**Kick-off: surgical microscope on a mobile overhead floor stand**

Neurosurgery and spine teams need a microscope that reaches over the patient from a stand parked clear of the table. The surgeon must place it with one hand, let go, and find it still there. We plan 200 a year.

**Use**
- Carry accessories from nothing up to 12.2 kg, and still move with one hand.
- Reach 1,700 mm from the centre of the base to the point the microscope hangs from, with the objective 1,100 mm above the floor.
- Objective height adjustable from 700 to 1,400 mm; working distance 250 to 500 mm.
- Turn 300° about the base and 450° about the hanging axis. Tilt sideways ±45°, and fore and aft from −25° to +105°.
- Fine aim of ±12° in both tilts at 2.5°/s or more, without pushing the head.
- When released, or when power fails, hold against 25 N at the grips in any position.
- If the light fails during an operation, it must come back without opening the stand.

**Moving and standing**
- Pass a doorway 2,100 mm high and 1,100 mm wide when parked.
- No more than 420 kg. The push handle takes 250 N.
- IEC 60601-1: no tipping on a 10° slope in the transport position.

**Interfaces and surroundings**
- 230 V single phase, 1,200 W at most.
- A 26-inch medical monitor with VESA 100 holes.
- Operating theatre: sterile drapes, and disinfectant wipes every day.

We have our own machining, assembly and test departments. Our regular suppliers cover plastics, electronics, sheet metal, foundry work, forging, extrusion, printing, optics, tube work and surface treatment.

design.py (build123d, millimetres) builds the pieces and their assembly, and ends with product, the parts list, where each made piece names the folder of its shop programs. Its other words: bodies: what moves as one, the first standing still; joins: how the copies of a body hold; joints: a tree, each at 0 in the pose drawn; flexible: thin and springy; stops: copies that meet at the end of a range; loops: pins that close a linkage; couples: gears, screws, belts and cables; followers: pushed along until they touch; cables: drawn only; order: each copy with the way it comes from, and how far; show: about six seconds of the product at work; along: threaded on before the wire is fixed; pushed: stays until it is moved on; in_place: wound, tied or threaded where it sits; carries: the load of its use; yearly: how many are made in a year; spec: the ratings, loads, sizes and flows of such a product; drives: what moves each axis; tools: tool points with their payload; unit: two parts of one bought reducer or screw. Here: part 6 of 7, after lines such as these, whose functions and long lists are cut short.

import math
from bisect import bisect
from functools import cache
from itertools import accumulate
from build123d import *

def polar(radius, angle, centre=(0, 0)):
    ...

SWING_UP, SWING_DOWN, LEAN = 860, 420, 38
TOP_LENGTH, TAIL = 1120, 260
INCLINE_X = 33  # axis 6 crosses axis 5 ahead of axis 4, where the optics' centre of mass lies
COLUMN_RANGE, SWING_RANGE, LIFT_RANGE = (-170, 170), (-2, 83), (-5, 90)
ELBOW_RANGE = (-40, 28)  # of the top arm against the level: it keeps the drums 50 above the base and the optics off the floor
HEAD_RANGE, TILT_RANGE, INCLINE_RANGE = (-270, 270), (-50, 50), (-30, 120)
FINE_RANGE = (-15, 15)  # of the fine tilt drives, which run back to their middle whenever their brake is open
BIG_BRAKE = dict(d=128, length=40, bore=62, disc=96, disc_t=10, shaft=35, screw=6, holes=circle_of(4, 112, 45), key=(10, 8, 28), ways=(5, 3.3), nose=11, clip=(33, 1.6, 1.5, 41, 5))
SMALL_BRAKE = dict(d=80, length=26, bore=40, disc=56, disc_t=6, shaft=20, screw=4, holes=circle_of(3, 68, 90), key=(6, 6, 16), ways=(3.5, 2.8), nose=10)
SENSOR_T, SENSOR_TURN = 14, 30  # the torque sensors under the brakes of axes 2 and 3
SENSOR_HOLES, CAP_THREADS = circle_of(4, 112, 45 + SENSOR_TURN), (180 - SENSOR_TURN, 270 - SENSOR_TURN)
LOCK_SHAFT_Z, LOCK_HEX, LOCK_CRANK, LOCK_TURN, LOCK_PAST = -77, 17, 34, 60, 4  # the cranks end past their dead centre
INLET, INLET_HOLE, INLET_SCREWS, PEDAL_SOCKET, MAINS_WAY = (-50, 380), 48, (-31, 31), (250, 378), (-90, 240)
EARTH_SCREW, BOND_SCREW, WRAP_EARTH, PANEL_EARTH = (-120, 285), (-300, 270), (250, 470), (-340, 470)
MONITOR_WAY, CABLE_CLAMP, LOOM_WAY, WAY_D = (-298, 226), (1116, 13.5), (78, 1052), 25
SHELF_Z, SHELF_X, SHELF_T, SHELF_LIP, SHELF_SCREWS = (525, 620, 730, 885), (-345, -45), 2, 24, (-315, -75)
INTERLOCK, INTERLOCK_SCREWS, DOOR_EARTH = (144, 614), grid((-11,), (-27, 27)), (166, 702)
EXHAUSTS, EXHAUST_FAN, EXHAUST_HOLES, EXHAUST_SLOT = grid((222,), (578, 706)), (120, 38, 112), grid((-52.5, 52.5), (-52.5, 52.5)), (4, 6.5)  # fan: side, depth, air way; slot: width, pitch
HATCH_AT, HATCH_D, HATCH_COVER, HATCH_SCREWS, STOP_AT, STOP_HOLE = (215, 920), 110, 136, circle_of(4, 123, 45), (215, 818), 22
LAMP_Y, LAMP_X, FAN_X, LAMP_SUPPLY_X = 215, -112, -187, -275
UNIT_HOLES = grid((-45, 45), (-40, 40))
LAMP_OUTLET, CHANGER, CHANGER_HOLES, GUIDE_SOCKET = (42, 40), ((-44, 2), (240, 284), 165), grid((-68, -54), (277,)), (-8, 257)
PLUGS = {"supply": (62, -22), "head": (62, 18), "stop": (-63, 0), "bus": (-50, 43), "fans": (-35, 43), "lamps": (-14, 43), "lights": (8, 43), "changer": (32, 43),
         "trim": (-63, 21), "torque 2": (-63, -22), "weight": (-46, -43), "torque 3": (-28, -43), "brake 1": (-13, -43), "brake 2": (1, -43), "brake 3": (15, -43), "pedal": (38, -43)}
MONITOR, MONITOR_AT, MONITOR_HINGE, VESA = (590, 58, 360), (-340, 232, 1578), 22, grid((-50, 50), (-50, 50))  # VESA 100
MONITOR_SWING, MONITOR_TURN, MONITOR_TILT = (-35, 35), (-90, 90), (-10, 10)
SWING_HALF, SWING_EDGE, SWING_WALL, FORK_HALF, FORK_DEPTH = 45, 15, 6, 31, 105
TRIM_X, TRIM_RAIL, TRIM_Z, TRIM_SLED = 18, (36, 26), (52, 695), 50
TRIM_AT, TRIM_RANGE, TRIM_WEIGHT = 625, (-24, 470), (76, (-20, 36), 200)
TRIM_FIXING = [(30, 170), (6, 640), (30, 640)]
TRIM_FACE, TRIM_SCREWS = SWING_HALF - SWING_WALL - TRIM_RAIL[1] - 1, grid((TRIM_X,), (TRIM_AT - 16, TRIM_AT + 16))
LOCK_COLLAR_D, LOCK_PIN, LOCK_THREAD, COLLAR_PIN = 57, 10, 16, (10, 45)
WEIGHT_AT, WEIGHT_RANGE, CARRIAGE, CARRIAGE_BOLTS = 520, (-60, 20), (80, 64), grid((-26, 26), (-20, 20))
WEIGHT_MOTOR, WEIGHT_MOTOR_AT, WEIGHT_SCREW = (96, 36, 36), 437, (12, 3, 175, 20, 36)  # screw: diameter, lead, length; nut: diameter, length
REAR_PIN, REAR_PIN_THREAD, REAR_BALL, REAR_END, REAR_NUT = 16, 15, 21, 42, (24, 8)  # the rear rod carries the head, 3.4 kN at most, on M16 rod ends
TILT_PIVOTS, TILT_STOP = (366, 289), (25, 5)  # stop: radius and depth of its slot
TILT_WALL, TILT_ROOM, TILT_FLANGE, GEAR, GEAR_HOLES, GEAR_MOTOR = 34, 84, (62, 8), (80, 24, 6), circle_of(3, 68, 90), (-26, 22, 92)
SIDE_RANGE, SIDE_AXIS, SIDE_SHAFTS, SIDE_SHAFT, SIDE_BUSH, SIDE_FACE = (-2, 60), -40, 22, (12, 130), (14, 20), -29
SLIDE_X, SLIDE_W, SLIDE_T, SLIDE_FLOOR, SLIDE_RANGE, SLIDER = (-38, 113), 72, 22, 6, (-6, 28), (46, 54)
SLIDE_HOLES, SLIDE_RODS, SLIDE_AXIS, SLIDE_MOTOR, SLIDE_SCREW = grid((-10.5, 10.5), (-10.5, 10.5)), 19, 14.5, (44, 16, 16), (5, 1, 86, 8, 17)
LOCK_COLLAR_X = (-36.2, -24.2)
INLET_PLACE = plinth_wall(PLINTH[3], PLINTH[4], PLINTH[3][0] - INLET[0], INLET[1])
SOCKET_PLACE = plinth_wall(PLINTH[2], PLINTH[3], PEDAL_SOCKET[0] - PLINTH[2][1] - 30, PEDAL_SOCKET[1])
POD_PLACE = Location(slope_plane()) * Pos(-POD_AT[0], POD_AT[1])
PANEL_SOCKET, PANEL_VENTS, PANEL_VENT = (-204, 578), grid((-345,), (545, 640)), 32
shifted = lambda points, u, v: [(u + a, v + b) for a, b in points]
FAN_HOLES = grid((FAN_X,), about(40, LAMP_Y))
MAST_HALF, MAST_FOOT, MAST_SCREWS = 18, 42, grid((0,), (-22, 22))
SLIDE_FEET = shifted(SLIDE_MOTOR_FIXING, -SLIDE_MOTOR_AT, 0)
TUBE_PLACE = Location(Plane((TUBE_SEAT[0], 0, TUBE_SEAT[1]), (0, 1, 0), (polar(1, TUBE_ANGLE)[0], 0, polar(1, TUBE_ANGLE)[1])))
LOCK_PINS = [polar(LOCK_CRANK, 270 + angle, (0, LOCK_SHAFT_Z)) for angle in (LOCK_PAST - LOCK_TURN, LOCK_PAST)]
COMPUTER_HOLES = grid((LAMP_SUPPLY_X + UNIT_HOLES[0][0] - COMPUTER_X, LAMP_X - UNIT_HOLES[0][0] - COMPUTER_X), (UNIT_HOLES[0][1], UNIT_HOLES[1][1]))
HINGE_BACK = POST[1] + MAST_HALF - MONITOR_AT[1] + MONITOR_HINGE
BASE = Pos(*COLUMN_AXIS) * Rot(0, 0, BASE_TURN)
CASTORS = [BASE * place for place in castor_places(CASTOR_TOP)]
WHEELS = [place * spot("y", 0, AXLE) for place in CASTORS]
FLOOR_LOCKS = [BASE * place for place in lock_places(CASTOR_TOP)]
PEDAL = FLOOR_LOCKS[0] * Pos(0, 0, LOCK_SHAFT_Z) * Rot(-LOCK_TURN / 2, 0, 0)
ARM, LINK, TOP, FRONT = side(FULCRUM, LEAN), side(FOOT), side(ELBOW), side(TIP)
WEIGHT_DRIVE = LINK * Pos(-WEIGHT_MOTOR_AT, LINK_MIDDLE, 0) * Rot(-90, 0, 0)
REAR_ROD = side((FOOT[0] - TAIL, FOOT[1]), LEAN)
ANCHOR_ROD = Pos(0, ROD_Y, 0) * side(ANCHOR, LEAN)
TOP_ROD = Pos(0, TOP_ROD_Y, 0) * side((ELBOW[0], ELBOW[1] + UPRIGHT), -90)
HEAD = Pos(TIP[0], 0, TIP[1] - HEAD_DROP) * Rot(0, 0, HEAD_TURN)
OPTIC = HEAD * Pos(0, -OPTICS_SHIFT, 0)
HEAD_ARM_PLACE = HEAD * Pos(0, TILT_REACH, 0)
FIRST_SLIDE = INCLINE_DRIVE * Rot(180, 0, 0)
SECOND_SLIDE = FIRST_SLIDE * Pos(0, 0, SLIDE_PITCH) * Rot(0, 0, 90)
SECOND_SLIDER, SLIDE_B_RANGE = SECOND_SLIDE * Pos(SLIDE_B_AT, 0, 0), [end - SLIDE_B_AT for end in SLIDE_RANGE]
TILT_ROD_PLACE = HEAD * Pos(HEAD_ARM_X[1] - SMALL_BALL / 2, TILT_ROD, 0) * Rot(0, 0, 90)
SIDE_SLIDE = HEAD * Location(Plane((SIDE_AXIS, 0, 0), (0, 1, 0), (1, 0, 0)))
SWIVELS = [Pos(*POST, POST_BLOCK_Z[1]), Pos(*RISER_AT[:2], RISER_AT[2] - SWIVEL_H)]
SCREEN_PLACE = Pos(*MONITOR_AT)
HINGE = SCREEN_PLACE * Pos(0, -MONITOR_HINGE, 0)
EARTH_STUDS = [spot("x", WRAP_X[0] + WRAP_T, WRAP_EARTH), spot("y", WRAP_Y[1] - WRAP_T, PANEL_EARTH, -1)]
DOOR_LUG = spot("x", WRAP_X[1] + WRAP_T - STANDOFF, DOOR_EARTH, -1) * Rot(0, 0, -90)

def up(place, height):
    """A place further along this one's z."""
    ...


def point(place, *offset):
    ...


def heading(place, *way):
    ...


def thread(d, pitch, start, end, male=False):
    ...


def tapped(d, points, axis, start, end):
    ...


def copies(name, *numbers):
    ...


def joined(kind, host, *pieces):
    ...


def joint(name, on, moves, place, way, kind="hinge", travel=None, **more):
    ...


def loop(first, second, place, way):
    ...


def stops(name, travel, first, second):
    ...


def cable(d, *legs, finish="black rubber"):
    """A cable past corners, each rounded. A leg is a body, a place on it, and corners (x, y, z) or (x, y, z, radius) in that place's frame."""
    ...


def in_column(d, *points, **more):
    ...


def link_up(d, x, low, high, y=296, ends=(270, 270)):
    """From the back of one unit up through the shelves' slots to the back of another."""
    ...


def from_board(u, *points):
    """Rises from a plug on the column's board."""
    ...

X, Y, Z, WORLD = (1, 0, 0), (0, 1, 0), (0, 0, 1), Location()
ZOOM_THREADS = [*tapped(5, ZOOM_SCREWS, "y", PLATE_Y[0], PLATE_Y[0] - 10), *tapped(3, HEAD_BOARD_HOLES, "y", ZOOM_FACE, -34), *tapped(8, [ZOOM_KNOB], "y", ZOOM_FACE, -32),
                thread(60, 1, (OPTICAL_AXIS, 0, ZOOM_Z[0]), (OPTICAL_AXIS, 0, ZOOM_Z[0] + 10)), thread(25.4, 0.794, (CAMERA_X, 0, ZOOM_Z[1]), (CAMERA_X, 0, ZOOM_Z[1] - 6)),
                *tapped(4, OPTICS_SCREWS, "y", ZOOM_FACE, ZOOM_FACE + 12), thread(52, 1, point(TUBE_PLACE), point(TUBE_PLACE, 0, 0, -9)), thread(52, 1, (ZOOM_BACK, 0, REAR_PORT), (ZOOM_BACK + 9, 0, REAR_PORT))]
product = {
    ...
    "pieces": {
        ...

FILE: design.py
        "Foot weight": {"folder": "foot_weight", "material": "mild steel S235", "finish": "#e9e7e1 paint"},
        "Seal sleeve": {"folder": "seal_sleeve", "material": "steel C45", "finish": "blackened steel"},
        "Pedal shaft": {"folder": "pedal_shaft", "material": "steel C45", "finish": "blackened steel"},
        "Pedal": {"folder": "pedal", "material": "aluminium 6061-T6", "finish": "aluminium"},
        "Plinth floor": {"folder": "plinth_floor", "material": "aluminium 5052-H32", "finish": "#a3a4aa paint"},
        "Store cover": {"folder": "store_cover", "material": "aluminium 5052-H32", "finish": "#a3a4aa paint"},
        "Drip roof": {"folder": "drip_roof", "material": "aluminium 5052-H32", "finish": "aluminium"},
        "Hood seal": {"folder": "hood_seal", "material": "rubber EPDM", "finish": "#e9e7e1 plastic"},
        "Bearing 32010 inner": {"bought": "taper roller bearing 32010 X, 50 x 80 x 20", "grams": 150, "finish": "steel", "material": "steel"},
        "Bearing 32010 outer": {"bought": "taper roller bearing 32010 X, 50 x 80 x 20", "grams": 220, "finish": "steel", "material": "steel"},
        "Bearing 6008 inner": {"bought": "ball bearing 6008-2RS, 40 x 68 x 15", "grams": 70, "finish": "steel", "material": "steel"},
        "Bearing 6008 outer": {"bought": "ball bearing 6008-2RS, 40 x 68 x 15", "grams": 120, "finish": "steel", "material": "steel"},
        "Bearing 6005 inner": {"bought": "BEARING 6005"},
        "Bearing 6005 outer": {"bought": "BEARING 6005"},
        "Bearing 6906 inner": {"bought": "ball bearing 6906-2RS, 30 x 47 x 9", "finish": "steel", "grams": 18, "material": "steel"},
        "Bearing 6906 outer": {"bought": "ball bearing 6906-2RS, 30 x 47 x 9", "finish": "steel", "grams": 30, "material": "steel"},
        "Bearing 6904 inner": {"bought": "ball bearing 6904-2RS, 20 x 37 x 9", "finish": "steel", "grams": 14, "material": "steel"},
        "Bearing 6904 outer": {"bought": "ball bearing 6904-2RS, 20 x 37 x 9", "finish": "steel", "grams": 23, "material": "steel"},
        "Locknut KM10": {"bought": "self-locking bearing locknut KM10, M50 x 1.5", "finish": "steel", "grams": 140, "material": "steel", "threads": [thread(50, 1.5, (0, 0, 0), (0, 0, 11))]},
        "Locknut KM8": {"bought": "self-locking bearing locknut KM8, M40 x 1.5", "finish": "steel", "grams": 85, "material": "steel", "threads": [thread(40, 1.5, (0, 0, 0), (0, 0, 9))]},

        "Locknut KM6": {"bought": "self-locking bearing locknut KM6, M30 x 1.5", "finish": "steel", "grams": 40, "material": "steel", "threads": [thread(30, 1.5, (0, 0, 0), (0, 0, 7))]},
        "Main brake": {"bought": "permanent-magnet brake 24 V 30 W, 72 N m, closed without power", "finish": "zinc steel", "grams": 2600, "threads": [thread(4, 0.7, (*polar(BIG_BRAKE["d"] / 2, a), BIG_BRAKE["length"] / 2), (*polar(BIG_BRAKE["d"] / 2 - 10, a), BIG_BRAKE["length"] / 2)) for a in CAP_THREADS]},
        "Main brake hub": {"bought": "permanent-magnet brake 24 V 30 W, 72 N m, closed without power", "finish": "blackened steel", "grams": 850},
        "Swivel brake": {"bought": "permanent-magnet brake 24 V 18 W, 18 N m, bore 28, closed without power", "finish": "zinc steel", "grams": 520},
        "Swivel brake hub": {"bought": "permanent-magnet brake 24 V 18 W, 18 N m, bore 28, closed without power", "finish": "blackened steel", "grams": 190},
        "Head brake": {"bought": "permanent-magnet brake 24 V 18 W, 18 N m, closed without power", "finish": "zinc steel", "grams": 560},
        "Head brake hub": {"bought": "permanent-magnet brake 24 V 18 W, 18 N m, closed without power", "finish": "blackened steel", "grams": 170},
        "Main key": {"bought": "parallel key DIN 6885 A 10 x 8 x 28", "finish": "steel", "grams": 16, "material": "steel"},
        "Swivel key": {"bought": "parallel key DIN 6885 A 8 x 7 x 18", "finish": "steel", "grams": 7, "material": "steel"},
        "Head key": {"bought": "parallel key DIN 6885 A 6 x 6 x 16", "finish": "steel", "grams": 4, "material": "steel"},
        "Dowel 10x24": {"bought": "hardened and ground dowel pin 10 x 24, 0.025 oversize", "finish": "steel", "grams": 14.8, "material": "hardened steel"},
        "Dowel 12x24": {"bought": "hardened and ground dowel pin 12 x 24, 0.025 oversize", "finish": "steel", "grams": 21, "material": "hardened steel"},
        "Dowel 10x45": {"bought": "hardened and ground dowel pin 10 x 45, 0.025 oversize", "finish": "steel", "grams": 27.5, "material": "hardened steel"},
        "Dowel 5x10": {"bought": "hardened and ground dowel pin 5 x 10, 0.025 oversize", "finish": "steel", "grams": 1.5, "material": "hardened steel"},
        "Dowel 5x14": {"bought": "hardened and ground dowel pin 5 x 14, 0.025 oversize", "finish": "steel", "grams": 2.2, "material": "hardened steel"},
        "Dowel 5x20": {"bought": "hardened and ground dowel pin 5 x 20, 0.025 oversize", "finish": "steel", "grams": 3.1, "material": "hardened steel"},
        "Dowel 5x18": {"bought": "hardened and ground dowel pin 5 x 18, 0.025 oversize", "finish": "steel", "grams": 2.8, "material": "hardened steel"},
        "Dowel 4x24": {"bought": "hardened and ground dowel pin 4 x 24, 0.025 oversize", "finish": "steel", "grams": 2.4, "material": "hardened steel"},
        "Dowel 8x50": {"bought": "hardened and ground dowel pin 8 x 50, 0.025 oversize", "finish": "steel", "grams": 19.7, "material": "hardened steel"},
        "Dowel 8x100": {"bought": "hardened and ground guide shaft 8 f7 x 100", "finish": "steel", "grams": 39, "material": "hardened steel"},
        "Guide shaft": {"bought": "hardened and ground guide shaft 12 f7 x 130", "finish": "steel", "grams": 115, "material": "hardened steel"},
        "Plain bush": {"bought": "dry plain bush ISO 3547, 12 x 14 x 20, steel with PTFE", "finish": "steel", "grams": 6, "material": "steel"},
        "Set screw M6x20": {"bought": "ISO4026 M6x20"},
        "Main circlip": {"bought": "circlip DIN 471 35 x 1.5", "finish": "blackened steel", "grams": 4, "material": "spring steel", "flexible": True},
        "Head circlip": {"bought": "circlip DIN 471 28 x 1.5", "finish": "blackened steel", "grams": 2.9, "material": "spring steel", "flexible": True},
        "Drum face": {"bought": "magnet, flexible ferrite foil with a white face, disc 200 x 0.8", "finish": "#e9e7e1 plastic", "grams": 90, "material": "ferrite magnet"},
        "Grommet": {"bought": "rubber cable bush 25, bore 21", "finish": "black rubber", "grams": 2, "material": "rubber"},
        "Arm plug": {"bought": "blanking plug for a 44 mm hole", "finish": "#e9e7e1 plastic", "grams": 5, "material": "TPE"},
        "Guide bush": {"bought": "rubber cable bush 21, bore 7", "finish": "black rubber", "grams": 4, "material": "rubber"},
        "Cable clamp": {"bought": "cable clamp for 8 mm, on a foot", "finish": "black plastic", "grams": 4, "material": "PA6"},
        "Bar sleeve": {"bought": "spacer sleeve 8.4 x 12 x 28", "finish": "stainless steel", "grams": 13, "material": "stainless steel"},
        "Countersunk screw M6x20": {"bought": "ISO10642 M6x20"},
        "Countersunk screw M6x30": {"bought": "ISO10642 M6x30"},
        "Castor plate": {"bought": "swivel castor 130 x 32, polyurethane, 150 kg", "finish": "zinc steel", "grams": 300},
        "Castor fork": {"bought": "swivel castor 130 x 32, polyurethane, 150 kg", "finish": "zinc steel", "grams": 350},
        "Castor wheel": {"bought": "swivel castor 130 x 32, polyurethane, 150 kg", "finish": "dark grey plastic", "grams": 520},
        "Floor lock": {"bought": "crank floor lock for a 17 mm hexagon shaft, with a sprung pad of 600 N, stroke 15, past centre when set, with a detent when raised", "finish": "aluminium", "grams": 650},
        "Swing lock": {"bought": "index plunger M12, hardened 8 mm pin, with rest position", "finish": "stainless steel", "grams": 90, "threads": [thread(12, 1.75, (0, 0, 0), (0, 0, -16), True)]},
        "Lift lock": {"bought": "index plunger M16, long hardened 10 mm pin, with rest position", "finish": "stainless steel", "grams": 130, "threads": [thread(LOCK_THREAD, 2, (0, 0, 0), (0, 0, -16), True)]},
        "Rod eye": {"bought": "rod end ISO 12240-4, M10 male, maintenance-free", "finish": "stainless steel", "grams": 60, "threads": [thread(10, 1.5, (0, 0, 20), (0, 0, 56), True)]},
        "Rod ball": {"bought": "rod end ISO 12240-4, M10 male, maintenance-free", "finish": "chrome", "grams": 14},
        "Small rod eye": {"bought": "rod end ISO 12240-4, M8 male, maintenance-free", "finish": "stainless steel", "grams": 32, "threads": [thread(8, 1.25, (0, 0, 16), (0, 0, 44.8), True)]},
        "Small rod ball": {"bought": "rod end ISO 12240-4, M8 male, maintenance-free", "finish": "chrome", "grams": 8},
        "Thin nut M10": {"bought": "ISO4035 M10"},
        "Thin nut M8": {"bought": "ISO4035 M8"},
        "Nut M4": {"bought": "ISO4032 M4"},
        "Clinch nut": {"bought": "CLINCH M4"},
        "Standoff": {"bought": "STANDOFF M3x8"},
        "Earth lug": {"bought": "earth lug M4, ring terminal with toothed lock washer", "finish": "steel", "grams": 0.5, "material": "copper"},
        "Washer M8": {"bought": "ISO7089 M8"},
        "Board spacer": {"bought": "nylon spacer 3.2 x 6 x 5", "finish": "white plastic", "grams": 0.1, "material": "PA6"},
        "End washer": {"bought": "large washer ISO 7093 M8", "finish": "zinc steel", "grams": 6, "material": "steel"},
        "Xenon lamp": {"bought": "xenon lamp module 400 W with pull-out lamp cartridge, heat sink and thermal cut-out", "finish": "aluminium", "grams": 1500, "threads": tapped(4, UNIT_HOLES, "z", 0, 9)},
        "Lamp supply": {"bought": "xenon lamp supply 100-240 V, 400 W, with igniter and an opto-isolated logic input that switches it on", "finish": "#3d7a4a plastic", "grams": 1400, "threads": tapped(4, UNIT_HOLES, "z", 0, 9)},
        "Lamp fan": {"bought": "fan 60 x 25, 24 V 4 W, on a foot", "finish": "black plastic", "grams": 110, "threads": tapped(4, shifted(FAN_HOLES, -FAN_X, -LAMP_Y), "z", 0, 9)},
        "Exhaust fan": {"bought": "fan 120 x 38, 24 V 12 W, 240 m3/h", "finish": "black plastic", "grams": 290, "threads": tapped(4, EXHAUST_HOLES, "z", 0, 12)},
        "Lamp changer": {"bought": "light guide port with motor mirror for two lamps and motor iris, 24 V 6 W", "finish": "black paint", "grams": 650, "threads": tapped(4, CHANGER_HOLES, "z", 0, 9)},
        "Stop button": {"bought": "emergency stop button 22 mm, latching, two opening contacts, 24 V 2 A", "finish": "#c0281e plastic", "grams": 45, "threads": [thread(STOP_HOLE, 1, (0, 0, 0), (0, 0, -26), True)]},
        "Panel nut 22": {"bought": "panel nut M22 x 1, nickel-plated brass", "finish": "steel", "grams": 7, "material": "brass", "threads": [thread(STOP_HOLE, 1, (0, 0, 0), (0, 0, 3))]},
        "Computer": {"bought": "medical image computer with recorder, 100-240 V 180 W", "finish": "dark grey paint", "grams": 5200, "threads": tapped(4, COMPUTER_HOLES, "z", 0, 9)},
        "Power supply": {"bought": "medical power supply 100-240 V to 24 V, 300 W", "finish": "aluminium", "grams": 950, "threads": tapped(4, UNIT_HOLES, "z", 0, 9)},
        "Mains inlet": {"bought": "IEC C14 inlet module 250 V 15 A with two fuses, filter and lit two-pole switch", "finish": "black plastic", "grams": 120},
        "Pedal socket": {"bought": "panel socket for the foot control, 20 mm", "finish": "dark grey plastic", "grams": 25, "threads": [thread(20, 1, (0, 0, 0), (0, 0, -24), True)]},
        "Video socket": {"bought": "panel socket BNC, 12 mm", "finish": "chrome", "grams": 14, "threads": [thread(12, 1, (0, 0, 0), (0, 0, -12), True)]},
        "Lamp light": {"bought": "panel indicator LED 24 V, 8 mm", "finish": "dark grey plastic", "grams": 6, "threads": [thread(8, 1, (0, 0, 0), (0, 0, -14), True)]},
        "Panel nut 20": {"bought": "panel nut M20 x 1, nickel-plated brass", "finish": "steel", "grams": 6, "material": "brass", "threads": [thread(20, 1, (0, 0, 0), (0, 0, 3))]},
        "Panel nut 12": {"bought": "panel nut M12 x 1, nickel-plated brass", "finish": "steel", "grams": 3, "material": "brass", "threads": [thread(12, 1, (0, 0, 0), (0, 0, 3))]},
        "Panel nut 8": {"bought": "panel nut M8 x 1, nickel-plated brass", "finish": "steel", "grams": 2, "material": "brass", "threads": [thread(8, 1, (0, 0, 0), (0, 0, 3))]},
        "Release button": {"bought": "sealed two-pole push button 24 V 2 A, 12 mm, momentary", "finish": "grey plastic", "grams": 7},
        "Thumb switch": {"bought": "sealed four-way thumb switch 5 V, 12 mm, momentary", "finish": "grey plastic", "grams": 5},
        "Touch panel": {"bought": "touch display 10 inch, 24 V 10 W", "finish": "#3a3f48 plastic", "grams": 620},
        "Door knob": {"bought": "knurled thumb screw M4 x 8", "finish": "white plastic", "grams": 6, "threads": [thread(4, 0.7, (0, 0, 0), (0, 0, -8), True)]},
        "Arm swivel": {"bought": "friction swivel with stops, 70 degrees, 6 N m", "finish": "chrome", "grams": 300},
        "Arm swivel stem": {"bought": "friction swivel with stops, 70 degrees, 6 N m", "finish": "chrome", "grams": 180},
        "Mast swivel": {"bought": "friction swivel with stops, 180 degrees, 6 N m", "finish": "chrome", "grams": 300},
        "Mast swivel stem": {"bought": "friction swivel with stops, 180 degrees, 6 N m", "finish": "chrome", "grams": 180},
        "Monitor hinge": {"bought": "torque hinge 8 N m with VESA 100 plate", "finish": "aluminium", "grams": 160, "threads": tapped(6, MAST_SCREWS, "y", HINGE_BACK, HINGE_BACK + 14)},
        "Monitor plate": {"bought": "torque hinge 8 N m with VESA 100 plate", "finish": "aluminium", "grams": 230},
        "Monitor": {"bought": "medical monitor 26 inch, 100-240 V 70 W", "finish": "#ececf0 plastic", "grams": 7200, "threads": tapped(4, VESA, "y", 0, 10)},
        "Monitor screen": {"bought": "medical monitor 26 inch, 100-240 V 70 W", "finish": "#2c2f34 plastic", "grams": 900},
        "Monitor guard": {"bought": "rubber corner guard for monitors", "finish": "#55565a plastic", "grams": 20, "material": "rubber"},
        "Weight motor": {"bought": "geared motor 24 V 30 W, 50:1, with lead screw Tr12 x 3, end switches and encoder", "finish": "dark grey paint", "grams": 520},
        "Weight screw": {"bought": "geared motor 24 V 30 W, 50:1, with lead screw Tr12 x 3, end switches and encoder", "finish": "steel", "grams": 140},
        "Weight nut": {"bought": "geared motor 24 V 30 W, 50:1, with lead screw Tr12 x 3, end switches and encoder", "finish": "bronze", "grams": 55, "threads": [thread(WEIGHT_SCREW[3], 2.5, (0, 0, 0), (-WEIGHT_SCREW[4], 0, 0), True)]},
        "Slide motor": {"bought": "geared motor 24 V 4 W, 50:1, with lead screw 5 x 1, end switches and encoder", "finish": "dark grey paint", "grams": 48, "threads": tapped(3, SLIDE_FEET, "z", -SLIDE_MOTOR[2] / 2 - 1, 0)},
        "Slide screw": {"bought": "geared motor 24 V 4 W, 50:1, with lead screw 5 x 1, end switches and encoder", "finish": "steel", "grams": 12},
        "Slide nut": {"bought": "geared motor 24 V 4 W, 50:1, with lead screw 5 x 1, end switches and encoder", "finish": "bronze", "grams": 5, "threads": [thread(SLIDE_SCREW[3], 1.25, (0, 0, 0), (-SLIDE_SCREW[4], 0, 0), True)]},
        "Tilt gearmotor": {"bought": "geared motor 24 V 6 W with hollow worm gear, 6000:1, self-locking, 40 N m at stall, with encoder", "finish": "dark grey paint", "grams": 440, "threads": tapped(4, [(u, -v) for u, v in GEAR_HOLES], "z", 0, 10)},
        "Tilt gearmotor output": {"bought": "geared motor 24 V 6 W with hollow worm gear, 6000:1, self-locking, 40 N m at stall, with encoder", "finish": "steel", "grams": 130, "threads": tapped(4, SMALL_BRAKE["holes"], "z", GEAR[1] + GEAR[2], GEAR[1] + 0.3)},
        "Hose elbow": {"bought": "conduit elbow 40 with a plain spigot", "finish": "black plastic", "grams": 40, "material": "PA6"},
        "Zoom unit": {"bought": "motor zoom body 6:1, 24 V, with beam splitters, image injector and illuminator", "finish": "black paint", "grams": 4300, "threads": ZOOM_THREADS},
        "Objective": {"bought": "motor objective 225 to 600 mm, 24 V, with focus lasers, cover glass and contact rings", "finish": "dark grey paint", "grams": 950, "threads": [thread(60, 1, (0, 0, 0), (0, 0, 8), True)]},
        "Camera": {"bought": "C-mount camera head, colour and fluorescence, 24 V 8 W", "finish": "#6a6a68 paint", "grams": 320, "threads": [thread(25.4, 0.794, (0, 0, 0), (0, 0, -4), True)]},
        "Port cap": {"bought": "dust cap M52 for the assistant's port", "finish": "black plastic", "grams": 14, "material": "PA6", "threads": [thread(52, 1, (0, 0, 0), (0, 0, -8), True)]},
        "Binocular tube": {"bought": "inclinable binocular tube with ring nut", "finish": "#222326 paint", "grams": 1250, "threads": [thread(52, 1, point(TUBE_PLACE), point(TUBE_PLACE, 0, 0, -8), True)]},
        "Eyepiece": {"bought": "eyepiece 10x, 30 mm", "finish": "black plastic", "grams": 110},
        "Zoom knob": {"bought": "control knob 24 with M8 stem", "finish": "black plastic", "grams": 18, "threads": [thread(8, 1.25, (0, 0, 0), (0, 0, -10), True)]},
        "Button screw M8x16": {"bought": "ISO7380 M8x16"},
        "Button screw M8x20": {"bought": "ISO7380 M8x20"},
        "Button screw M5x12": {"bought": "ISO7380 M5x12"},
        "Cap screw M10x70": {"bought": "ISO4762 M10x70"},
        "Countersunk screw M8x30": {"bought": "ISO10642 M8x30"},
        "Button screw M4x10": {"bought": "ISO7380 M4x10"},
        "Button screw M4x8": {"bought": "ISO7380 M4x8"},
        "Cap screw M6x50": {"bought": "ISO4762 M6x50"},
        "Button screw M3x6": {"bought": "ISO7380 M3x6"},
        "Cap screw M8x40": {"bought": "ISO4762 M8x40"},
        "Cap screw M8x60": {"bought": "ISO4762 M8x60"},
        "Tapping screw 3.5x9.5": {"bought": "TAPPING 3.5x9.5"},
        "Cap screw M8x90": {"bought": "ISO4762 M8x90"},
        "Cap screw M8x45": {"bought": "ISO4762 M8x45"},
        "Cap screw M8x130": {"bought": "ISO4762 M8x130"},
        "Cap screw M5x30": {"bought": "ISO4762 M5x30"},
        "Cap screw M5x16": {"bought": "ISO4762 M5x16"},
        "Cap screw M8x50": {"bought": "ISO4762 M8x50"},
        "Countersunk screw M10x100": {"bought": "ISO10642 M10x100"},
        "Tapping screw 3.5x16": {"bought": "TAPPING 3.5x16"},
        "Cap screw M8x75": {"bought": "ISO4762 M8x75"},
        "Button screw M10x30": {"bought": "ISO7380 M10x30"},
        "Button screw M4x16": {"bought": "ISO7380 M4x16"},
        "Button screw M4x20": {"bought": "ISO7380 M4x20"},
        "Cap screw M4x35": {"bought": "ISO4762 M4x35"},
        "Cap screw M4x30": {"bought": "ISO4762 M4x30"},
        "Cap screw M4x12": {"bought": "ISO4762 M4x12"},
        "Button screw M3x8": {"bought": "ISO7380 M3x8"},
        "Cap screw M6x70": {"bought": "ISO4762 M6x70"},
        "Cap screw M4x16": {"bought": "ISO4762 M4x16"},
        "Cap screw M5x14": {"bought": "ISO4762 M5x14"},
        "Button screw M3x12": {"bought": "ISO7380 M3x12"},
        "Button screw M6x30": {"bought": "ISO7380 M6x30"},
        "Cap screw M4x14": {"bought": "ISO4762 M4x14"},
        "Tapping screw 3.5x13": {"bought": "TAPPING 3.5x13"},
        "Button screw M8x25": {"bought": "ISO7380 M8x25"},
        "Cap screw M6x35": {"bought": "ISO4762 M6x35"},
        "Cap screw M8x35": {"bought": "ISO4762 M8x35"},
        "Cap screw M10x40": {"bought": "ISO4762 M10x40"},
        "Button screw M8x60": {"bought": "ISO7380 M8x60"},
        "Cap screw M6x40": {"bought": "ISO4762 M6x40"},
        "Rear eye": {"bought": "rod end ISO 12240-4, M16 male, maintenance-free, 40 kN static", "finish": "stainless steel", "grams": 170, "threads": [thread(REAR_PIN, 2, (0, 0, 26), (0, 0, 66), True)]},
        "Rear ball": {"bought": "rod end ISO 12240-4, M16 male, maintenance-free, 40 kN static", "finish": "chrome", "grams": 50},
        "Thin nut M16": {"bought": "ISO4035 M16"},
        "Button screw M8x12": {"bought": "ISO7380 M8x12"},
        "Torque sensor": {"bought": "reaction torque sensor, ring 128 x 14, 100 N m, 0.1 %, with amplifier 5 V", "finish": "aluminium", "grams": 380, "threads": tapped(6, SENSOR_HOLES, "z", SENSOR_T, 2)},
        "Cap screw M6x20": {"bought": "ISO4762 M6x20"},
        "Trim axis": {"bought": "linear axis 36 x 26, stroke 500, with self-locking lead screw Tr8 x 1.5, geared motor 24 V 10 W, driver for RS-485, end switches and encoder", "finish": "aluminium", "grams": 1150, "threads": tapped(5, TRIM_FIXING, "y", SWING_HALF - SWING_WALL, SWING_HALF - SWING_WALL - 7.5)},
        "Trim sled": {"bought": "linear axis 36 x 26, stroke 500, with self-locking lead screw Tr8 x 1.5, geared motor 24 V 10 W, driver for RS-485, end switches and encoder", "finish": "steel", "grams": 150, "threads": tapped(6, TRIM_SCREWS, "y", TRIM_FACE, TRIM_FACE + 14)},
        "Shaft seal": {"bought": "radial shaft seal DIN 3760, 58 x 80 x 8, low friction", "finish": "black rubber", "grams": 30, "material": "rubber NBR"},
        "Floor lock crank": {"bought": "crank floor lock for a 17 mm hexagon shaft, with a sprung pad of 600 N, stroke 15, past centre when set, with a detent when raised", "finish": "zinc steel", "grams": 220, "threads": [thread(6, 1, *[(sum(LOCK_COLLAR_X) / 2, *polar(r, 270 - LOCK_TURN / 2, (0, LOCK_SHAFT_Z))) for r in (18, LOCK_HEX / 2)])]},
        "Floor lock pad": {"bought": "crank floor lock for a 17 mm hexagon shaft, with a sprung pad of 600 N, stroke 15, past centre when set, with a detent when raised", "finish": "zinc steel", "grams": 620},
        "Set screw M6x10": {"bought": "ISO4026 M6x10"},
        "Clinch nut M6": {"bought": "CLINCH M6"},
        "Inlet boot": {"bought": "insulating boot for the back of an appliance coupler", "finish": "black plastic", "grams": 12, "material": "PVC"},
        "Door earth lug": {"bought": "earth lug M3, ring terminal with toothed lock washer", "finish": "steel", "grams": 0.4, "material": "copper"},
        "Door switch": {"bought": "door interlock switch, two poles, 250 V 16 A", "finish": "black plastic", "grams": 35},
    },
    "bodies": {
        "base": ["Base-1", *copies("Castor plate", 1, 2, 3, 4), *copies("Button screw M8x16", *range(1, 17)), *copies("Floor lock", 1, 2), *copies("Button screw M8x20", 1, 2, 3, 4), "Base shell-1",
            *copies("Bumper", 1, 2, 3, 4), *copies("Button screw M5x12", 1, 2, 3, 4), *copies("Bearing 32010 outer", 1, 2), "Main brake-1", *copies("Cap screw M6x50", 1, 2, 3, 4),
            *copies("Shaft seal", 1, 2)],
        "castor 1": ["Castor fork-1"],
        "castor 2": ["Castor fork-2"],
        "castor 3": ["Castor fork-3"],
        "castor 4": ["Castor fork-4"],
        "wheel 1": ["Castor wheel-1"],
        "wheel 2": ["Castor wheel-2"],
        "wheel 3": ["Castor wheel-3"],
        "wheel 4": ["Castor wheel-4"],
        "pedal": ["Pedal shaft-1", "Pedal-1", *copies("Floor lock crank", 1, 2), *copies("Set screw M6x10", 1, 2, 3)],
        "column": [*copies("Bearing 32010 inner", 1, 2), "Plinth-1", "Column frame-1", *copies("Cap screw M10x70", 1, 2, 3, 4), "Spindle-1", *copies("Countersunk screw M8x30", *range(1, 7)),
            *copies("Dowel 10x24", 1, 3), "Mains inlet-1", *copies("Button screw M4x10", *range(1, 10), *range(26, 36)), "Pedal socket-1", "Panel nut 20-1", *copies("Earth lug", 1, 2, 3, 4),
            *copies("Button screw M4x8", *range(1, 41)), *copies("Grommet", 1, 2), "Locknut KM10-1", *copies("Main key", 1, 3), *copies("Main brake hub", 1, 3), *copies("Main circlip", 1, 3),
            *copies("Shelf", 1, 2, 3, 4), *copies("Clinch nut", *range(1, 8)), *copies("Xenon lamp", 1, 2), *copies("Lamp fan", 1, 2), *copies("Lamp supply", 1, 2), "Computer-1",
            *copies("Standoff", *range(1, 7)), "Power supply-1", "Drive board-1", *copies("Button screw M3x6", *range(1, 6)), *copies("Stay", 1, 2, 3, 4), *copies("Cap screw M8x40", 1, 2, 3, 4),
            "Post block-1", *copies("Cap screw M8x60", 1, 2, 3, 4), "Cable clamp-1", "Column wrap-1", *copies("Lamp light", 1, 2), *copies("Panel nut 8", 1, 2), *copies("Nut M4", 1, 2),
            "Column panel-1", "Video socket-1", "Panel nut 12-1", "Lamp door-1", "Door knob-1", "Hood side-1", *copies("Button screw M5x12", *range(5, 13), *range(16, 24)), "Hood-1", "Touch pod-1",
            *copies("Tapping screw 3.5x9.5", *range(1, 9)), "Touch panel-1", "Front bar spacer-1", "Rear bar spacer-1", "Push bar-1", *copies("Bar block", 1, 2), "Cap screw M8x90-1",
            "Cap screw M8x45-1", "Bar sleeve-1", "Washer M8-1", "Cap screw M8x130-1", "Arm swivel-1", *copies("Bearing 6008 inner", 1, 2), "Fulcrum shaft-1",
            *copies("Cap screw M8x75", *range(1, 7)), "Rod ball-1", "Button screw M10x30-1", "Locknut KM8-2", *copies("Dowel 12x24", 1, 2), *copies("Exhaust fan", 1, 2), "Lamp changer-1",
            "Service cover-1", "Stop button-1", "Panel nut 22-1", "Set screw M6x20-1", "Fulcrum spacer-1", "Seal sleeve-1", "Plinth floor-1", "Store cover-1", "Inlet boot-1", "Door switch-1",
            "Door earth lug-1", "Drip roof-1", "Hood seal-1", *copies("Clinch nut M6", 1, 2), *copies("Weight disc", *range(3, 8)), *copies("Countersunk screw M6x20", *range(5, 15)),
            *copies("Cap screw M5x14", *range(5, 13)), *copies("Button screw M4x20", 3, 4)],
        "monitor arm": ["Arm swivel stem-1", "Dowel 5x14-1", "Monitor arm-1", "Mast swivel-1", *copies("Set screw M6x20", 2, 3)],
        "swing arm": ["Swing arm-1", *copies("Bearing 6008 outer", 1, 2, 3, 4), "Lock block-1", *copies("Cap screw M5x30", 1, 2), "Swing lock-1", *copies("Main brake", 2, 3),
            *copies("Cap screw M6x50", *range(5, 13)), "Barrel cap-1", *copies("Tapping screw 3.5x16", 1, 2), "Lift lock-1", *copies("Button screw M5x12", 13, 14, 15), "Fulcrum cap-1",
            *copies("Button screw M4x16", 1, 2), *copies("Bearing 6005 outer", 5, 6), *copies("Torque sensor", 1, 2), *copies("Cap screw M6x20", *range(1, 9)), "Trim axis-1", "Arm plug-1"],
        "lower link": [*copies("Bearing 6008 inner", 3, 4), "Lower link-1", "Weight motor-1", *copies("Cap screw M5x16", 1, 2, 3, 4), "Rod stud-1", "Foot shaft-1",
            *copies("Cap screw M8x50", *range(1, 11), 15, 16, 17), "Dowel 10x24-2", "Locknut KM8-1", "Main key-2", "Main brake hub-2", "Main circlip-2", "Link cover-1",
            *copies("Button screw M4x10", 10, 11), "Rear ball-1", "Lock collar-1", "Dowel 10x45-1", "End washer-4", "Button screw M8x12-2", "Foot weight-1"],
        "weight": ["Carriage-1", "Weight nut-1", "Drum-1", "Inner drum-1", *copies("Countersunk screw M10x100", 1, 2, 3, 4), "Drum cover-1", *copies("Weight disc", 1, 2),
            *copies("Countersunk screw M6x20", 1, 2, 3, 4), "Drum cap-1", *copies("Countersunk screw M6x30", 1, 2), "Drum face-1"],
        "weight screw": ["Weight screw-1"],
        "anchor rod": ["Anchor rod-1", *copies("Rod plug", 1, 2), *copies("Thin nut M10", 1, 2), *copies("Rod eye", 1, 2)],
        "crank": [*copies("Rod ball", 2, 3), *copies("Bearing 6005 inner", 1, 2, 5, 6), *copies("Pivot spacer", 1, 2), "Crank leg-1", "Button screw M10x30-2", "Crank shaft-1", "Crank-1",
            *copies("Dowel 8x50", 1, 2), "Cap screw M10x40-1", "Thin nut M10-5", "Tip spacer-2"],
        "top arm": ["Top arm-1", *copies("Bearing 6005 outer", 1, 2, 3, 4), "Hose elbow-1", "Rear ball-2", "Dowel 12x24-3", "Tail pin-1", "End washer-3", "Button screw M8x12-1"],
        "front link": [*copies("Bearing 6005 inner", 3, 4), *copies("Bearing 6906 inner", 1, 2), "Tip spacer-1", "Tip pin-1", "Swivel shaft-1", "Dowel 5x20-1", "Locknut KM6-1", "Swivel key-1",
            "Swivel brake hub-1", "Head circlip-1", "Head mount-1", "Front link-1", *copies("Cap screw M8x50", 11, 12, 13, 14), *copies("Cap screw M6x35", 1, 2, 3, 4), "Cap screw M8x35-1",
            "Rod ball-4", "Cap screw M10x40-2", "Thin nut M10-6", "Swivel spacer-1"],
        "rear rod": ["Rear rod-1", *copies("Rear plug", 1, 2), "Rod sleeve-1", "Rod ferrule-1", "Hose clip-1", "Hose clamp-1", "Guide tube-1", *copies("Guide bush", 1, 2), *copies("Button screw M4x20", 1, 2),
            *copies("Nut M4", 3, 4), *copies("Thin nut M16", 1, 2), *copies("Rear eye", 1, 2)],
        "carrier": ["Head hub-1", *copies("Bearing 6906 outer", 1, 2), "Dowel 5x18-1", "Swivel brake-1", *copies("Cap screw M4x35", *range(1, 7)), "Tilt block-1",
            *copies("Bearing 6904 outer", 1, 2, 3, 4), "Tilt gearmotor-1", "Tilt cover-1", *copies("Button screw M3x8", 1, 2, 3, 4), *copies("Cap screw M6x70", 1, 2, 3, 4),
            *copies("Dowel 5x14", 5, 6)],
        "stop ring": ["Stop ring-1"],
        "lower tilt link": [*copies("Bearing 6904 inner", 1, 2, 7, 8), *copies("Link pin", 1, 3), "Lower tilt link-1", *copies("Tilt spacer", 3, 5)],
        "upper tilt link": [*copies("Bearing 6904 inner", 3, 4, 5, 6), *copies("Tilt spacer", 1, 4), "Tilt shaft-1", "Tilt sleeve-1", "Head key-1", "Head brake hub-1", "End washer-1",
            "Button screw M8x16-17", "Upper tilt link-1", *copies("Cap screw M4x12", 1, 2, 3, 4), "Link pin-2", "Small rod ball-2", "Button screw M8x25-2", "Dowel 5x14-3",
            *copies("Dowel 5x10", 1, 2)],
        "head arm": ["Head arm-1", *copies("Bearing 6904 outer", *range(5, 11)), "Head arm cover-1", "Head arm crown-1", *copies("Cap screw M4x14", *range(1, 8)), "Switch pod-1",
            *copies("Tapping screw 3.5x13", 1, 2), "Release button-3"],
        "yoke": ["Yoke-1", *copies("Bearing 6904 outer", 11, 12), "Tilt gearmotor-2", *copies("Cap screw M4x35", 7, 8, 9), "Yoke cover-1", *copies("Button screw M3x8", 5, 6, 7, 14, 15, 16, 17),
            *copies("Plain bush", 1, 2, 3, 4), "Slide nut-3", "Slide guard-1"],
        "cradle": [*copies("Bearing 6904 inner", 11, 12), "Tilt spacer-2", "Tilt shaft-2", "Tilt sleeve-2", "Head key-2", "Head brake hub-2", "End washer-2", "Button screw M8x16-18",
            "Slide frame-1", *copies("Button screw M4x10", 12, 13, 14, 15), "Slide motor-1", *copies("Button screw M3x8", 8, 9), *copies("Dowel 8x100", 1, 2), "Dowel 5x14-4",
            *copies("Dowel 5x10", 3, 4)],
        "cross slide": ["Slider-1", "Slide nut-1", "Slide frame-2", *copies("Button screw M4x10", 16, 17, 18, 19), "Slide motor-2", *copies("Button screw M3x8", 10, 11),
            *copies("Dowel 8x100", 3, 4), *copies("Dowel 5x10", 5, 6)],
        "cross slide screw": ["Slide screw-1"],
        "optics": ["Slider-2", "Slide nut-2", "Optics plate-1", *copies("Cap screw M4x16", 1, 2, 3, 4), "Zoom unit-1", *copies("Cap screw M5x14", 1, 2, 3, 4), *copies("Board spacer", 1, 2, 3, 4),
            "Optics board-1", *copies("Button screw M3x12", 1, 2, 3, 4), "Grip bar-1", "Dowel 4x24-1", "Optics shell-1", *copies("Button screw M4x10", 20, 21), "Objective-1", "Camera-1",
            "Binocular tube-1", *copies("Eyepiece", 1, 2), "Zoom knob-1", "Near grip-1", "Far grip-1", *copies("Button screw M6x30", 1, 2), *copies("Release button", 1, 2),
            *copies("Dowel 5x10", 7, 8), "Port cap-1", *copies("Thumb switch", 1, 2)],
        "optics screw": ["Slide screw-2"],
        "tilt rod": ["Tilt rod-1", *copies("Thin nut M8", 1, 2), *copies("Small rod eye", 1, 2)],
        "top rod": ["Top rod-1", *copies("Rod plug", 3, 4), *copies("Thin nut M10", 3, 4), *copies("Rod eye", 3, 4)],
        "monitor mast": ["Mast swivel stem-1", "Dowel 5x14-2", "Riser-1", "Monitor mast-1", *copies("Button screw M8x60", 1, 2), "Monitor hinge-1", *copies("Cap screw M6x40", 1, 2),
            "Set screw M6x20-4"],
        "monitor": ["Monitor-1", "Monitor screen-1", *copies("Monitor guard", 1, 2, 3, 4), "Monitor plate-1", *copies("Button screw M4x10", 22, 23, 24, 25)],
        "tilt wheel": ["Tilt gearmotor output-1", "Head brake-1", *copies("Cap screw M4x30", 1, 2, 3)],
        "incline wheel": ["Tilt gearmotor output-2", "Head brake-2", *copies("Cap screw M4x30", 4, 5, 6)],
        "side slide": ["Side slide-1", *copies("Bearing 6904 inner", 9, 10), "Tilt spacer-6", "Link pin-4", "Small rod ball-1", "Button screw M8x25-1", *copies("Guide shaft", 1, 2),
            "Slide motor-3", *copies("Button screw M3x8", 12, 13)],
        "side slide screw": ["Slide screw-3"],
        "trim weight": ["Trim sled-1", "Trim weight-1", *copies("Cap screw M6x35", 5, 6)],
        "pad 1": ["Floor lock pad-1"],
        "pad 2": ["Floor lock pad-2"],
    },
    "joins": [
        *joined("glue", "Base shell-1", *copies("Bumper", 1, 2, 3, 4)),
        *joined("press", "Base-1", *copies("Bearing 32010 outer", 1, 2), *copies("Shaft seal", 1, 2)),
        *joined("press", "Spindle-1", *copies("Bearing 32010 inner", 1, 2), "Dowel 10x24-1", "Main key-1", "Main brake hub-1"),
        *joined("press", "Plinth-1", "Grommet-1", *copies("Dowel 12x24", 1, 2)),
        *joined("press", "Column frame-1", "Grommet-2"),
        *joined("press", "Shelf-1", *copies("Clinch nut", 1, 2)),
        *joined("press", "Shelf-3", *copies("Clinch nut", 3, 4)),
        *joined("press", "Shelf-4", *copies("Standoff", 1, 2, 3, 4)),
        *joined("press", "Column wrap-1", *copies("Clinch nut", 5, 6, 7)),
        *joined("glue", "Touch pod-1", "Touch panel-1"),
        *joined("glue", "Push bar-1", *copies("Bar block", 1, 2)),
        *joined("press", "Arm swivel stem-1", "Dowel 5x14-1"),
        *joined("press", "Swing arm-1", *copies("Bearing 6008 outer", 1, 2, 3, 4), *copies("Bearing 6005 outer", 5, 6), "Arm plug-1"),
        *joined("press", "Foot shaft-1", "Dowel 10x24-2", "Main key-2", "Main brake hub-2", "Dowel 10x45-1"),
        *joined("glue", "Inner drum-1", "Drum cover-1"),
        *joined("magnet", "Drum cap-1", "Drum face-1"),
        *joined("press", "Fulcrum shaft-1", "Dowel 10x24-3", "Main key-3", "Main brake hub-3"),
        *joined("weld", "Anchor rod-1", *copies("Rod plug", 1, 2)),
        *joined("press", "Top arm-1", *copies("Bearing 6005 outer", 1, 2, 3, 4), "Dowel 12x24-3"),
        *joined("glue", "Crank shaft-1", *copies("Bearing 6005 inner", 1, 2, 5, 6)),
        *joined("glue", "Top arm-1", "Hose elbow-1"),
        *joined("weld", "Rear rod-1", *copies("Rear plug", 1, 2)),
        *joined("glue", "Rear rod-1", "Rod sleeve-1", "Rod ferrule-1"),
        *joined("clamp", "Rear rod-1", "Hose clip-1", "Hose clamp-1"),
        *joined("glue", "Hose clamp-1", "Guide tube-1"),
        *joined("press", "Guide tube-1", *copies("Guide bush", 1, 2)),
        *joined("press", "Crank-1", "Dowel 8x50-1"),
        *joined("press", "Crank leg-1", "Dowel 8x50-2"),
        *joined("press", "Head hub-1", *copies("Bearing 6906 outer", 1, 2), "Dowel 5x18-1"),
        *joined("press", "Swivel shaft-1", "Dowel 5x20-1", "Swivel key-1", "Swivel brake hub-1"),
        *joined("press", "Tilt block-1", *copies("Bearing 6904 outer", 1, 2, 3, 4), *copies("Dowel 5x14", 5, 6)),
        *joined("press", "Tilt shaft-1", "Head key-1", "Dowel 5x14-3", *copies("Dowel 5x10", 1, 2)),
        *joined("press", "Head arm-1", *copies("Bearing 6904 outer", *range(5, 11))),
        *joined("press", "Yoke-1", *copies("Bearing 6904 outer", 11, 12), *copies("Plain bush", 1, 2, 3, 4)),
        *joined("press", "Tilt shaft-2", "Head key-2", "Dowel 5x14-4", *copies("Dowel 5x10", 3, 4)),
        *joined("glue", "Slide frame-1", *copies("Dowel 8x100", 1, 2)),
        *joined("glue", "Slide frame-2", *copies("Dowel 8x100", 3, 4)),
        *joined("press", "Optics plate-1", "Grip bar-1", "Dowel 4x24-1"),
        *joined("press", "Binocular tube-1", *copies("Eyepiece", 1, 2)),
        *joined("glue", "Near grip-1", "Release button-1", "Thumb switch-1"),
        *joined("glue", "Far grip-1", "Release button-2", "Thumb switch-2"),
        *joined("glue", "Switch pod-1", "Release button-3"),
        *joined("weld", "Top rod-1", *copies("Rod plug", 3, 4)),
        *joined("press", "Mast swivel stem-1", "Dowel 5x14-2"),
        *joined("glue", "Monitor-1", *copies("Monitor guard", 1, 2, 3, 4)),
        *joined("press", "Slider-1", *copies("Dowel 5x10", 5, 6)),
        *joined("press", "Slider-2", *copies("Dowel 5x10", 7, 8)),
        *joined("glue", "Side slide-1", *copies("Guide shaft", 1, 2)),
        *joined("press", "Plinth floor-1", *copies("Clinch nut M6", 1, 2)),
        *joined("press", "Mains inlet-1", "Inlet boot-1"),
        *joined("press", "Lamp door-1", *copies("Standoff", 5, 6)),
        *joined("glue", "Hood-1", "Hood seal-1"),
    ],
    # Axis 3 is the elbow, which counts from the level. Its brake sits at the foot, where the rear rod brings the same turn, and where a second pin keeps lift within LIFT_RANGE of the swing arm.
    # Axes 5 and 6 are moved by hand on their brakes, between stops. A worm gearmotor turns each closed brake for fine tilt.
    "joints": [
        joint("column", "base", "column", BASE, Z, travel=COLUMN_RANGE, holds_by=["Main brake-1", "Main brake hub-1"]),
        joint("swing", "column", "swing arm", ARM, Y, travel=SWING_RANGE, holds_by=["Main brake-3", "Main brake hub-3"]),
        joint("lift", "swing arm", "lower link", LINK, (0, -1, 0)),
        joint("rear rod", "lower link", "rear rod", REAR_ROD, Y),
        joint("crank", "swing arm", "crank", TOP, Y),
        joint("elbow", "crank", "top arm", TOP, (0, -1, 0), travel=ELBOW_RANGE, holds_by=["Main brake-2", "Main brake hub-2"], after={"swing": 53}),
        joint("anchor rod", "column", "anchor rod", ANCHOR_ROD, Y),
        joint("tip", "top arm", "front link", FRONT, Y),
        joint("top rod", "crank", "top rod", TOP_ROD, Y),
        joint("head turn", "front link", "carrier", HEAD, Z, travel=HEAD_RANGE, holds_by=["Swivel brake-1", "Swivel brake hub-1"], after={"swing": 40}),
        joint("stop ring", "front link", "stop ring", HEAD, Z),
        joint("fine tilt", "carrier", "tilt wheel", up(HEAD, TILT_PIVOTS[0]), X, travel=FINE_RANGE, after={"tilt": 0}),
        joint("tilt", "tilt wheel", "upper tilt link", up(HEAD, TILT_PIVOTS[0]), X, travel=TILT_RANGE, holds_by=["Head brake-1", "Head brake hub-1"], after={"fine tilt": 0}),
        joint("tilt lower link", "carrier", "lower tilt link", up(HEAD, TILT_PIVOTS[1]), X),
        joint("tilt arm", "upper tilt link", "head arm", up(HEAD_ARM_PLACE, TILT_PIVOTS[0]), X),
        joint("tilt rod", "upper tilt link", "tilt rod", up(TILT_ROD_PLACE, TILT_PIVOTS[0]), Y),
        joint("tilt yoke", "head arm", "side slide", HEAD_ARM_PLACE, X),
        joint("balance C", "side slide", "yoke", SIDE_SLIDE, X, "slide", SIDE_RANGE),
        joint("balance C screw", "side slide", "side slide screw", SIDE_SLIDE, X),
        joint("fine incline", "yoke", "incline wheel", OPTIC * Pos(INCLINE_X, 0, 0), Y, travel=FINE_RANGE),
        joint("incline", "incline wheel", "cradle", OPTIC * Pos(INCLINE_X, 0, 0), Y, travel=INCLINE_RANGE, holds_by=["Head brake-2", "Head brake hub-2"]),
        joint("balance A", "cradle", "cross slide", up(FIRST_SLIDE, SLIDE_AXIS), X, "slide", SLIDE_RANGE),
        joint("balance A screw", "cradle", "cross slide screw", up(FIRST_SLIDE, SLIDE_AXIS), X),
        joint("balance B", "cross slide", "optics", up(SECOND_SLIDE, SLIDE_AXIS), X, "slide", SLIDE_B_RANGE),
        joint("balance B screw", "cross slide", "optics screw", up(SECOND_SLIDE, SLIDE_AXIS), X),
        joint("weight", "lower link", "weight", WEIGHT_DRIVE, X, "slide", WEIGHT_RANGE),
        joint("weight screw", "lower link", "weight screw", WEIGHT_DRIVE, X),
        joint("trim", "swing arm", "trim weight", ARM * Pos(TRIM_X, TRIM_FACE + 12, TRIM_AT), (0, 0, -1), "slide", TRIM_RANGE),
        joint("monitor swing", "column", "monitor arm", SWIVELS[0], Z, travel=MONITOR_SWING, holds_by=["Arm swivel-1", "Arm swivel stem-1"], after={"swing": 70, "elbow": -10}),
        joint("monitor turn", "monitor arm", "monitor mast", SWIVELS[1], Z, travel=MONITOR_TURN, holds_by=["Mast swivel-1", "Mast swivel stem-1"], after={"swing": 70, "elbow": -10}),
        joint("monitor tilt", "monitor mast", "monitor", HINGE, X, travel=MONITOR_TILT, holds_by=["Monitor hinge-1", "Monitor plate-1"]),
        joint("floor lock", "base", "pedal", PEDAL, X, travel=(0, LOCK_TURN), holds_by=["Floor lock-1", "Floor lock crank-1"]),
        *[joint(f"pad {k}", "base", f"pad {k}", place, (0, 0, -1), "slide") for k, place in enumerate(FLOOR_LOCKS, 1)],
        *[joint(f"castor {k}", "base", f"castor {k}", place, Z) for k, place in enumerate(CASTORS, 1)],
        *[joint(f"wheel {k}", f"castor {k}", f"wheel {k}", place, Z) for k, place in enumerate(WHEELS, 1)],
    ],
    "loops": [
        loop("rear rod", "top arm", up(REAR_ROD, SWING_UP + SWING_DOWN), Y),
        loop("anchor rod", "crank", up(ANCHOR_ROD, SWING_UP), Y),
        loop("top rod", "front link", up(TOP_ROD, TOP_LENGTH), Y),
        loop("lower tilt link", "head arm", up(HEAD_ARM_PLACE, TILT_PIVOTS[1]), X),
        loop("tilt rod", "side slide", TILT_ROD_PLACE, Y),
        *[{**loop(f"pad {k}", "pedal", place * Pos(0, *LOCK_PINS[0]), X), "type": "slot", "along": heading(place, *Y)} for k, place in enumerate(FLOOR_LOCKS, 1)],
    ],
    "stops": [
        *stops("column", COLUMN_RANGE, "Dowel 10x24-1", "Base-1"),
        *stops("swing", SWING_RANGE, "Dowel 10x24-3", "Swing arm-1"),
        *stops("elbow", ELBOW_RANGE, "Dowel 12x24-3", "Front link-1"),
        *stops("head turn", HEAD_RANGE, "Dowel 5x20-1", "Stop ring-1"),
        *stops("tilt", TILT_RANGE, "Dowel 5x14-3", "Tilt block-1"),
        *stops("incline", INCLINE_RANGE, "Dowel 5x14-4", "Yoke-1"),
        *stops("balance A", SLIDE_RANGE, "Slider-1", "Slide frame-1"),
        *stops("balance B", SLIDE_B_RANGE, "Slider-2", "Slide frame-2"),
        *stops("balance C", SIDE_RANGE, "Yoke-1", "Side slide-1"),
        *stops("weight", WEIGHT_RANGE, "Carriage-1", "Lower link-1"),
        *stops("trim", TRIM_RANGE, "Trim sled-1", "Trim axis-1"),
        *stops("monitor swing", MONITOR_SWING, "Arm swivel-1", "Dowel 5x14-1"),
        *stops("monitor turn", MONITOR_TURN, "Mast swivel-1", "Dowel 5x14-2"),
        *stops("monitor tilt", MONITOR_TILT, "Monitor hinge-1", "Monitor plate-1"),
        *stops("floor lock", (0, LOCK_TURN), "Floor lock crank-1", "Floor lock pad-1"),
    ],
    "couples": [
        {"follows": "weight screw", "drive": "weight", "ratio": -360 / WEIGHT_SCREW[1], "between": ["Weight screw-1", "Weight nut-1"], "unit": True},
        {"follows": "balance A screw", "drive": "balance A", "ratio": -360 / SLIDE_SCREW[1], "between": ["Slide screw-1", "Slide nut-1"], "unit": True},
        {"follows": "balance B screw", "drive": "balance B", "ratio": -360 / SLIDE_SCREW[1], "between": ["Slide screw-2", "Slide nut-2"], "unit": True},
        {"follows": "balance C screw", "drive": "balance C", "ratio": -360 / SLIDE_SCREW[1], "between": ["Slide screw-3", "Slide nut-3"], "unit": True},
    ],
    "followers": [{"joint": "stop ring", "between": ["Stop ring-1", "Dowel 5x18-1"], "pushed": True}],

    # Axes 1 to 4 have brakes only. The fine drives of axes 5 and 6 turn a closed brake, whose torque is their rating.
    "drives": [
        {"joint": "fine tilt", "by": ["Tilt gearmotor-1", "Tilt gearmotor output-1"], "rated": 18, "peak": 18, "speed": 3, "brake": True},
        {"joint": "fine incline", "by": ["Tilt gearmotor-2", "Tilt gearmotor output-2"], "rated": 18, "peak": 18, "speed": 3, "brake": True},
        {"joint": "weight", "by": ["Weight motor-1", "Weight nut-1"], "rated": 1100, "peak": 1800, "speed": 5},
        {"joint": "trim", "by": ["Trim axis-1", "Trim sled-1"], "rated": 120, "peak": 200, "speed": 15},
        {"joint": "balance A", "by": ["Slide motor-1", "Slide nut-1"], "rated": 400, "peak": 600, "speed": 1.8},
        {"joint": "balance B", "by": ["Slide motor-2", "Slide nut-2"], "rated": 400, "peak": 600, "speed": 1.8},
        {"joint": "balance C", "by": ["Slide motor-3", "Slide nut-3"], "rated": 400, "peak": 600, "speed": 1.8},
    ],
    "tools": [{"on": "Zoom unit-1", "at": point(OPTIC, INCLINE_X, 0, 0), "payload_kg": 12.2}],
    # Rails
    #   230 V, 6 A: inlet (switch and fuses in the live core) to the door switch's feed terminals, and on from them to the computer, the 24 V supply and the monitor. Both lamp supplies lie behind
    #     the door switch's two poles, so they and their igniters are dead while the door is off. Earth to a screw in the plinth, and from a second one to both steel covers and the door.
    #   24 V, 9 A of 12.5: power supply to the column's board, which fuses each branch: controls 1 A, fans 2 A, each brake 2 A, the trim axis 1 A, and the head loom's two rails 3.15 A each. Each motor bridge limits its own current.
    #   Drive rail: through the stop relay, whose coil runs through the stop button. It feeds every motor and the brake rail.
    #   Brake rail: through the release relay, whose coil the grips' buttons feed directly by a core of the head loom. A brake opens only if this relay and its own transistor both close.
    #   5 V, 0.2 A: on each board, for its controller, the encoders, the torque sensors and the switches.
    # Column board: brakes 1 to 3 (1.25 A each), weight motor with its encoder (1.3 A), mirror and iris of the lamp changer, each lamp supply's on input (one lamp burns at a time), four fans,
    #   lamp lights, both torque sensors, pedal socket, stop button, and the bus to the computer, the head and the trim axis (0.5 A from the drive rail).
    #   It reads both rails back, and opens the stop relay if the release relay sticks.
    # Optics board: brakes 4 to 6 (0.75 A each); bridges for two fine tilt motors and three slide motors with their encoders, and for zoom and focus (0.3 A each); the grips' buttons and thumb switches; the balance button.
    # With the brakes closed, the balance button runs the main weight until the sensor under brake 3 reads nothing, then the trim weight until the one under brake 2 does (the arm opened or parked,
    #   not upright), and each slide until its fine drive runs equally fast both ways. A weight that ends on its switch asks for a disc on the touch panel. Any grip button ends the run.
    # The video lead, which also feeds the camera and the image injector, runs apart from the boards. The leads of an encoder run in its motor's cable
    "cables": [
        # Mains and earth
        in_column(7, point(INLET_PLACE, 0, -6, -42), (INLET[0], 238, 374), (MAINS_WAY[0] + 4, 238, 400), (MAINS_WAY[0] + 4, 238, 468), (-2, 175, 468), (-2, 129.5, 492), (-2, 129.5, INTERLOCK[1] - 34)),
        *[in_column(7, (-2, y, INTERLOCK[1] - 34), (-2, y, z + 24), (-2, y + 46, z), (-120, 296, z), (x, 296, z), (x, 296, end), (x, 270, end)) for y, z, x, end in ((137.5, 477, -250, 532), (145.5, 486, -160, 760))],
        in_column(2.5, point(DOOR_LUG, 0, -12, 2), (-4, 215, 702), (-30, 200, 702), (-30, 158, 690), (-30, 158, 452), (-130, 180, 445), (-200, 200, 445), (-200, 255, 441), (BOND_SCREW[0] + 3, BOND_SCREW[1] - 12, 440.3), finish="green plastic"),
        in_column(3, point(INLET_PLACE, 0, 10, -42), (INLET[0], 262, 390), (MAINS_WAY[0], 248, 405), (MAINS_WAY[0], 248, 458), (EARTH_SCREW[0], 250, 440.3), (EARTH_SCREW[0], EARTH_SCREW[1] - 12, 440.3), finish="green plastic"),
        *[in_column(3, (BOND_SCREW[0], BOND_SCREW[1] - 12, 440.3), (BOND_SCREW[0], BOND_SCREW[1] - 36, 440.3), (-340, 234, 441), (*point(stud, 0, 0, 2.3)[:2], 441), point(stud, 0, -12, 2.3), finish="green plastic")
          for stud in EARTH_STUDS],
        link_up(7, -290, 532, 627), link_up(7, -140, 800, 912, ends=(270, 268)),
        *[in_column(4, (LAMP_SUPPLY_X + 62, 258, z + 8), (LAMP_X - 60, 258, z + 8), finish="red rubber") for z in SHELF_Z[:2]],
        # Monitor, touch panel and video socket
        cable(8, ("column", WORLD, (-262, 270, 815), (-262, 298, 815), (-262, 298, 1000), (-284, 286, 1058), (*MONITOR_WAY, 1076), (*MONITOR_WAY, 1200, 50)),
              ("monitor", SCREEN_PLACE, (130, 50, -290, 45), (-20, 43, -270, 45), (-20, 43, -MONITOR[2] / 2))),
        cable(5, ("column", WORLD, (-170, 270, 800), (-170, 296, 800), (-170, 296, 960), (-170, 245, 1000)), ("column", POD_PLACE, (0, -40, -45), (0, -40, 4))),
        link_up(4, PANEL_SOCKET[0], PANEL_SOCKET[1], 745, 290, (308, 270)),
        # 24 V and signals in the column
        cable(6, from_board(PLUGS["supply"], (LAMP_X - 63, LAMP_Y + PLUGS["supply"][1], 925))),
        cable(3, from_board(PLUGS["stop"], (-394, STOP_AT[0], 912), (-394, STOP_AT[0], STOP_AT[1] + STOP_HOLE / 2))),
        cable(4, from_board(PLUGS["bus"], (-306, 292, 915), (-306, 292, 820), (-306, 270, 820))),
        cable(3, from_board(PLUGS["fans"], (-300, 302, 908), (-300, 302, 790), (-378, 298, 755), (-378, 298, 720), (-378, 282, 720))),
        link_up(3, -378, 600, 690, 298, (282, 282)),
        cable(3, from_board(PLUGS["fans"], (-296, 290, 903), (-296, 290, 850), (FAN_X, 302, 780), (FAN_X, 302, 655), (FAN_X, 246, 655))),
        link_up(3, FAN_X + 6, 560, 645, 292, (246, 246)),
        *[cable(3, from_board(PLUGS["lamps"], (x, 303, 914), (x, 303, z + 7), (x, 270, z + 7))) for x, z in zip((-278, -272), SHELF_Z)],
        cable(2, from_board(PLUGS["lights"], (-232, 290, 903), (-232, 290, 852), (-44.5, 200, 852), (-44.5, 200, 770), (-20, 200, 750), (-20, 200, 732), (-4, 200, 732))),
        in_column(2, (-4, 200, 730), (-14, 200, 730), (-14, 152, 730), (-4, 152, 730)),
        cable(4, from_board(PLUGS["changer"], (-224, 301, 910), (-224, 301, 695), (-20, 301, 670), (-20, CHANGER[1][1], 670))),
        cable(4, from_board(PLUGS["pedal"], (-195, 299, 930), (-195, 299, 490), (MAINS_WAY[0] - 5, 244, 470), (MAINS_WAY[0] - 5, 244, 340), (20, 240, 340)), ("column", SOCKET_PLACE, (0, 0, -45), (0, 0, -24))),
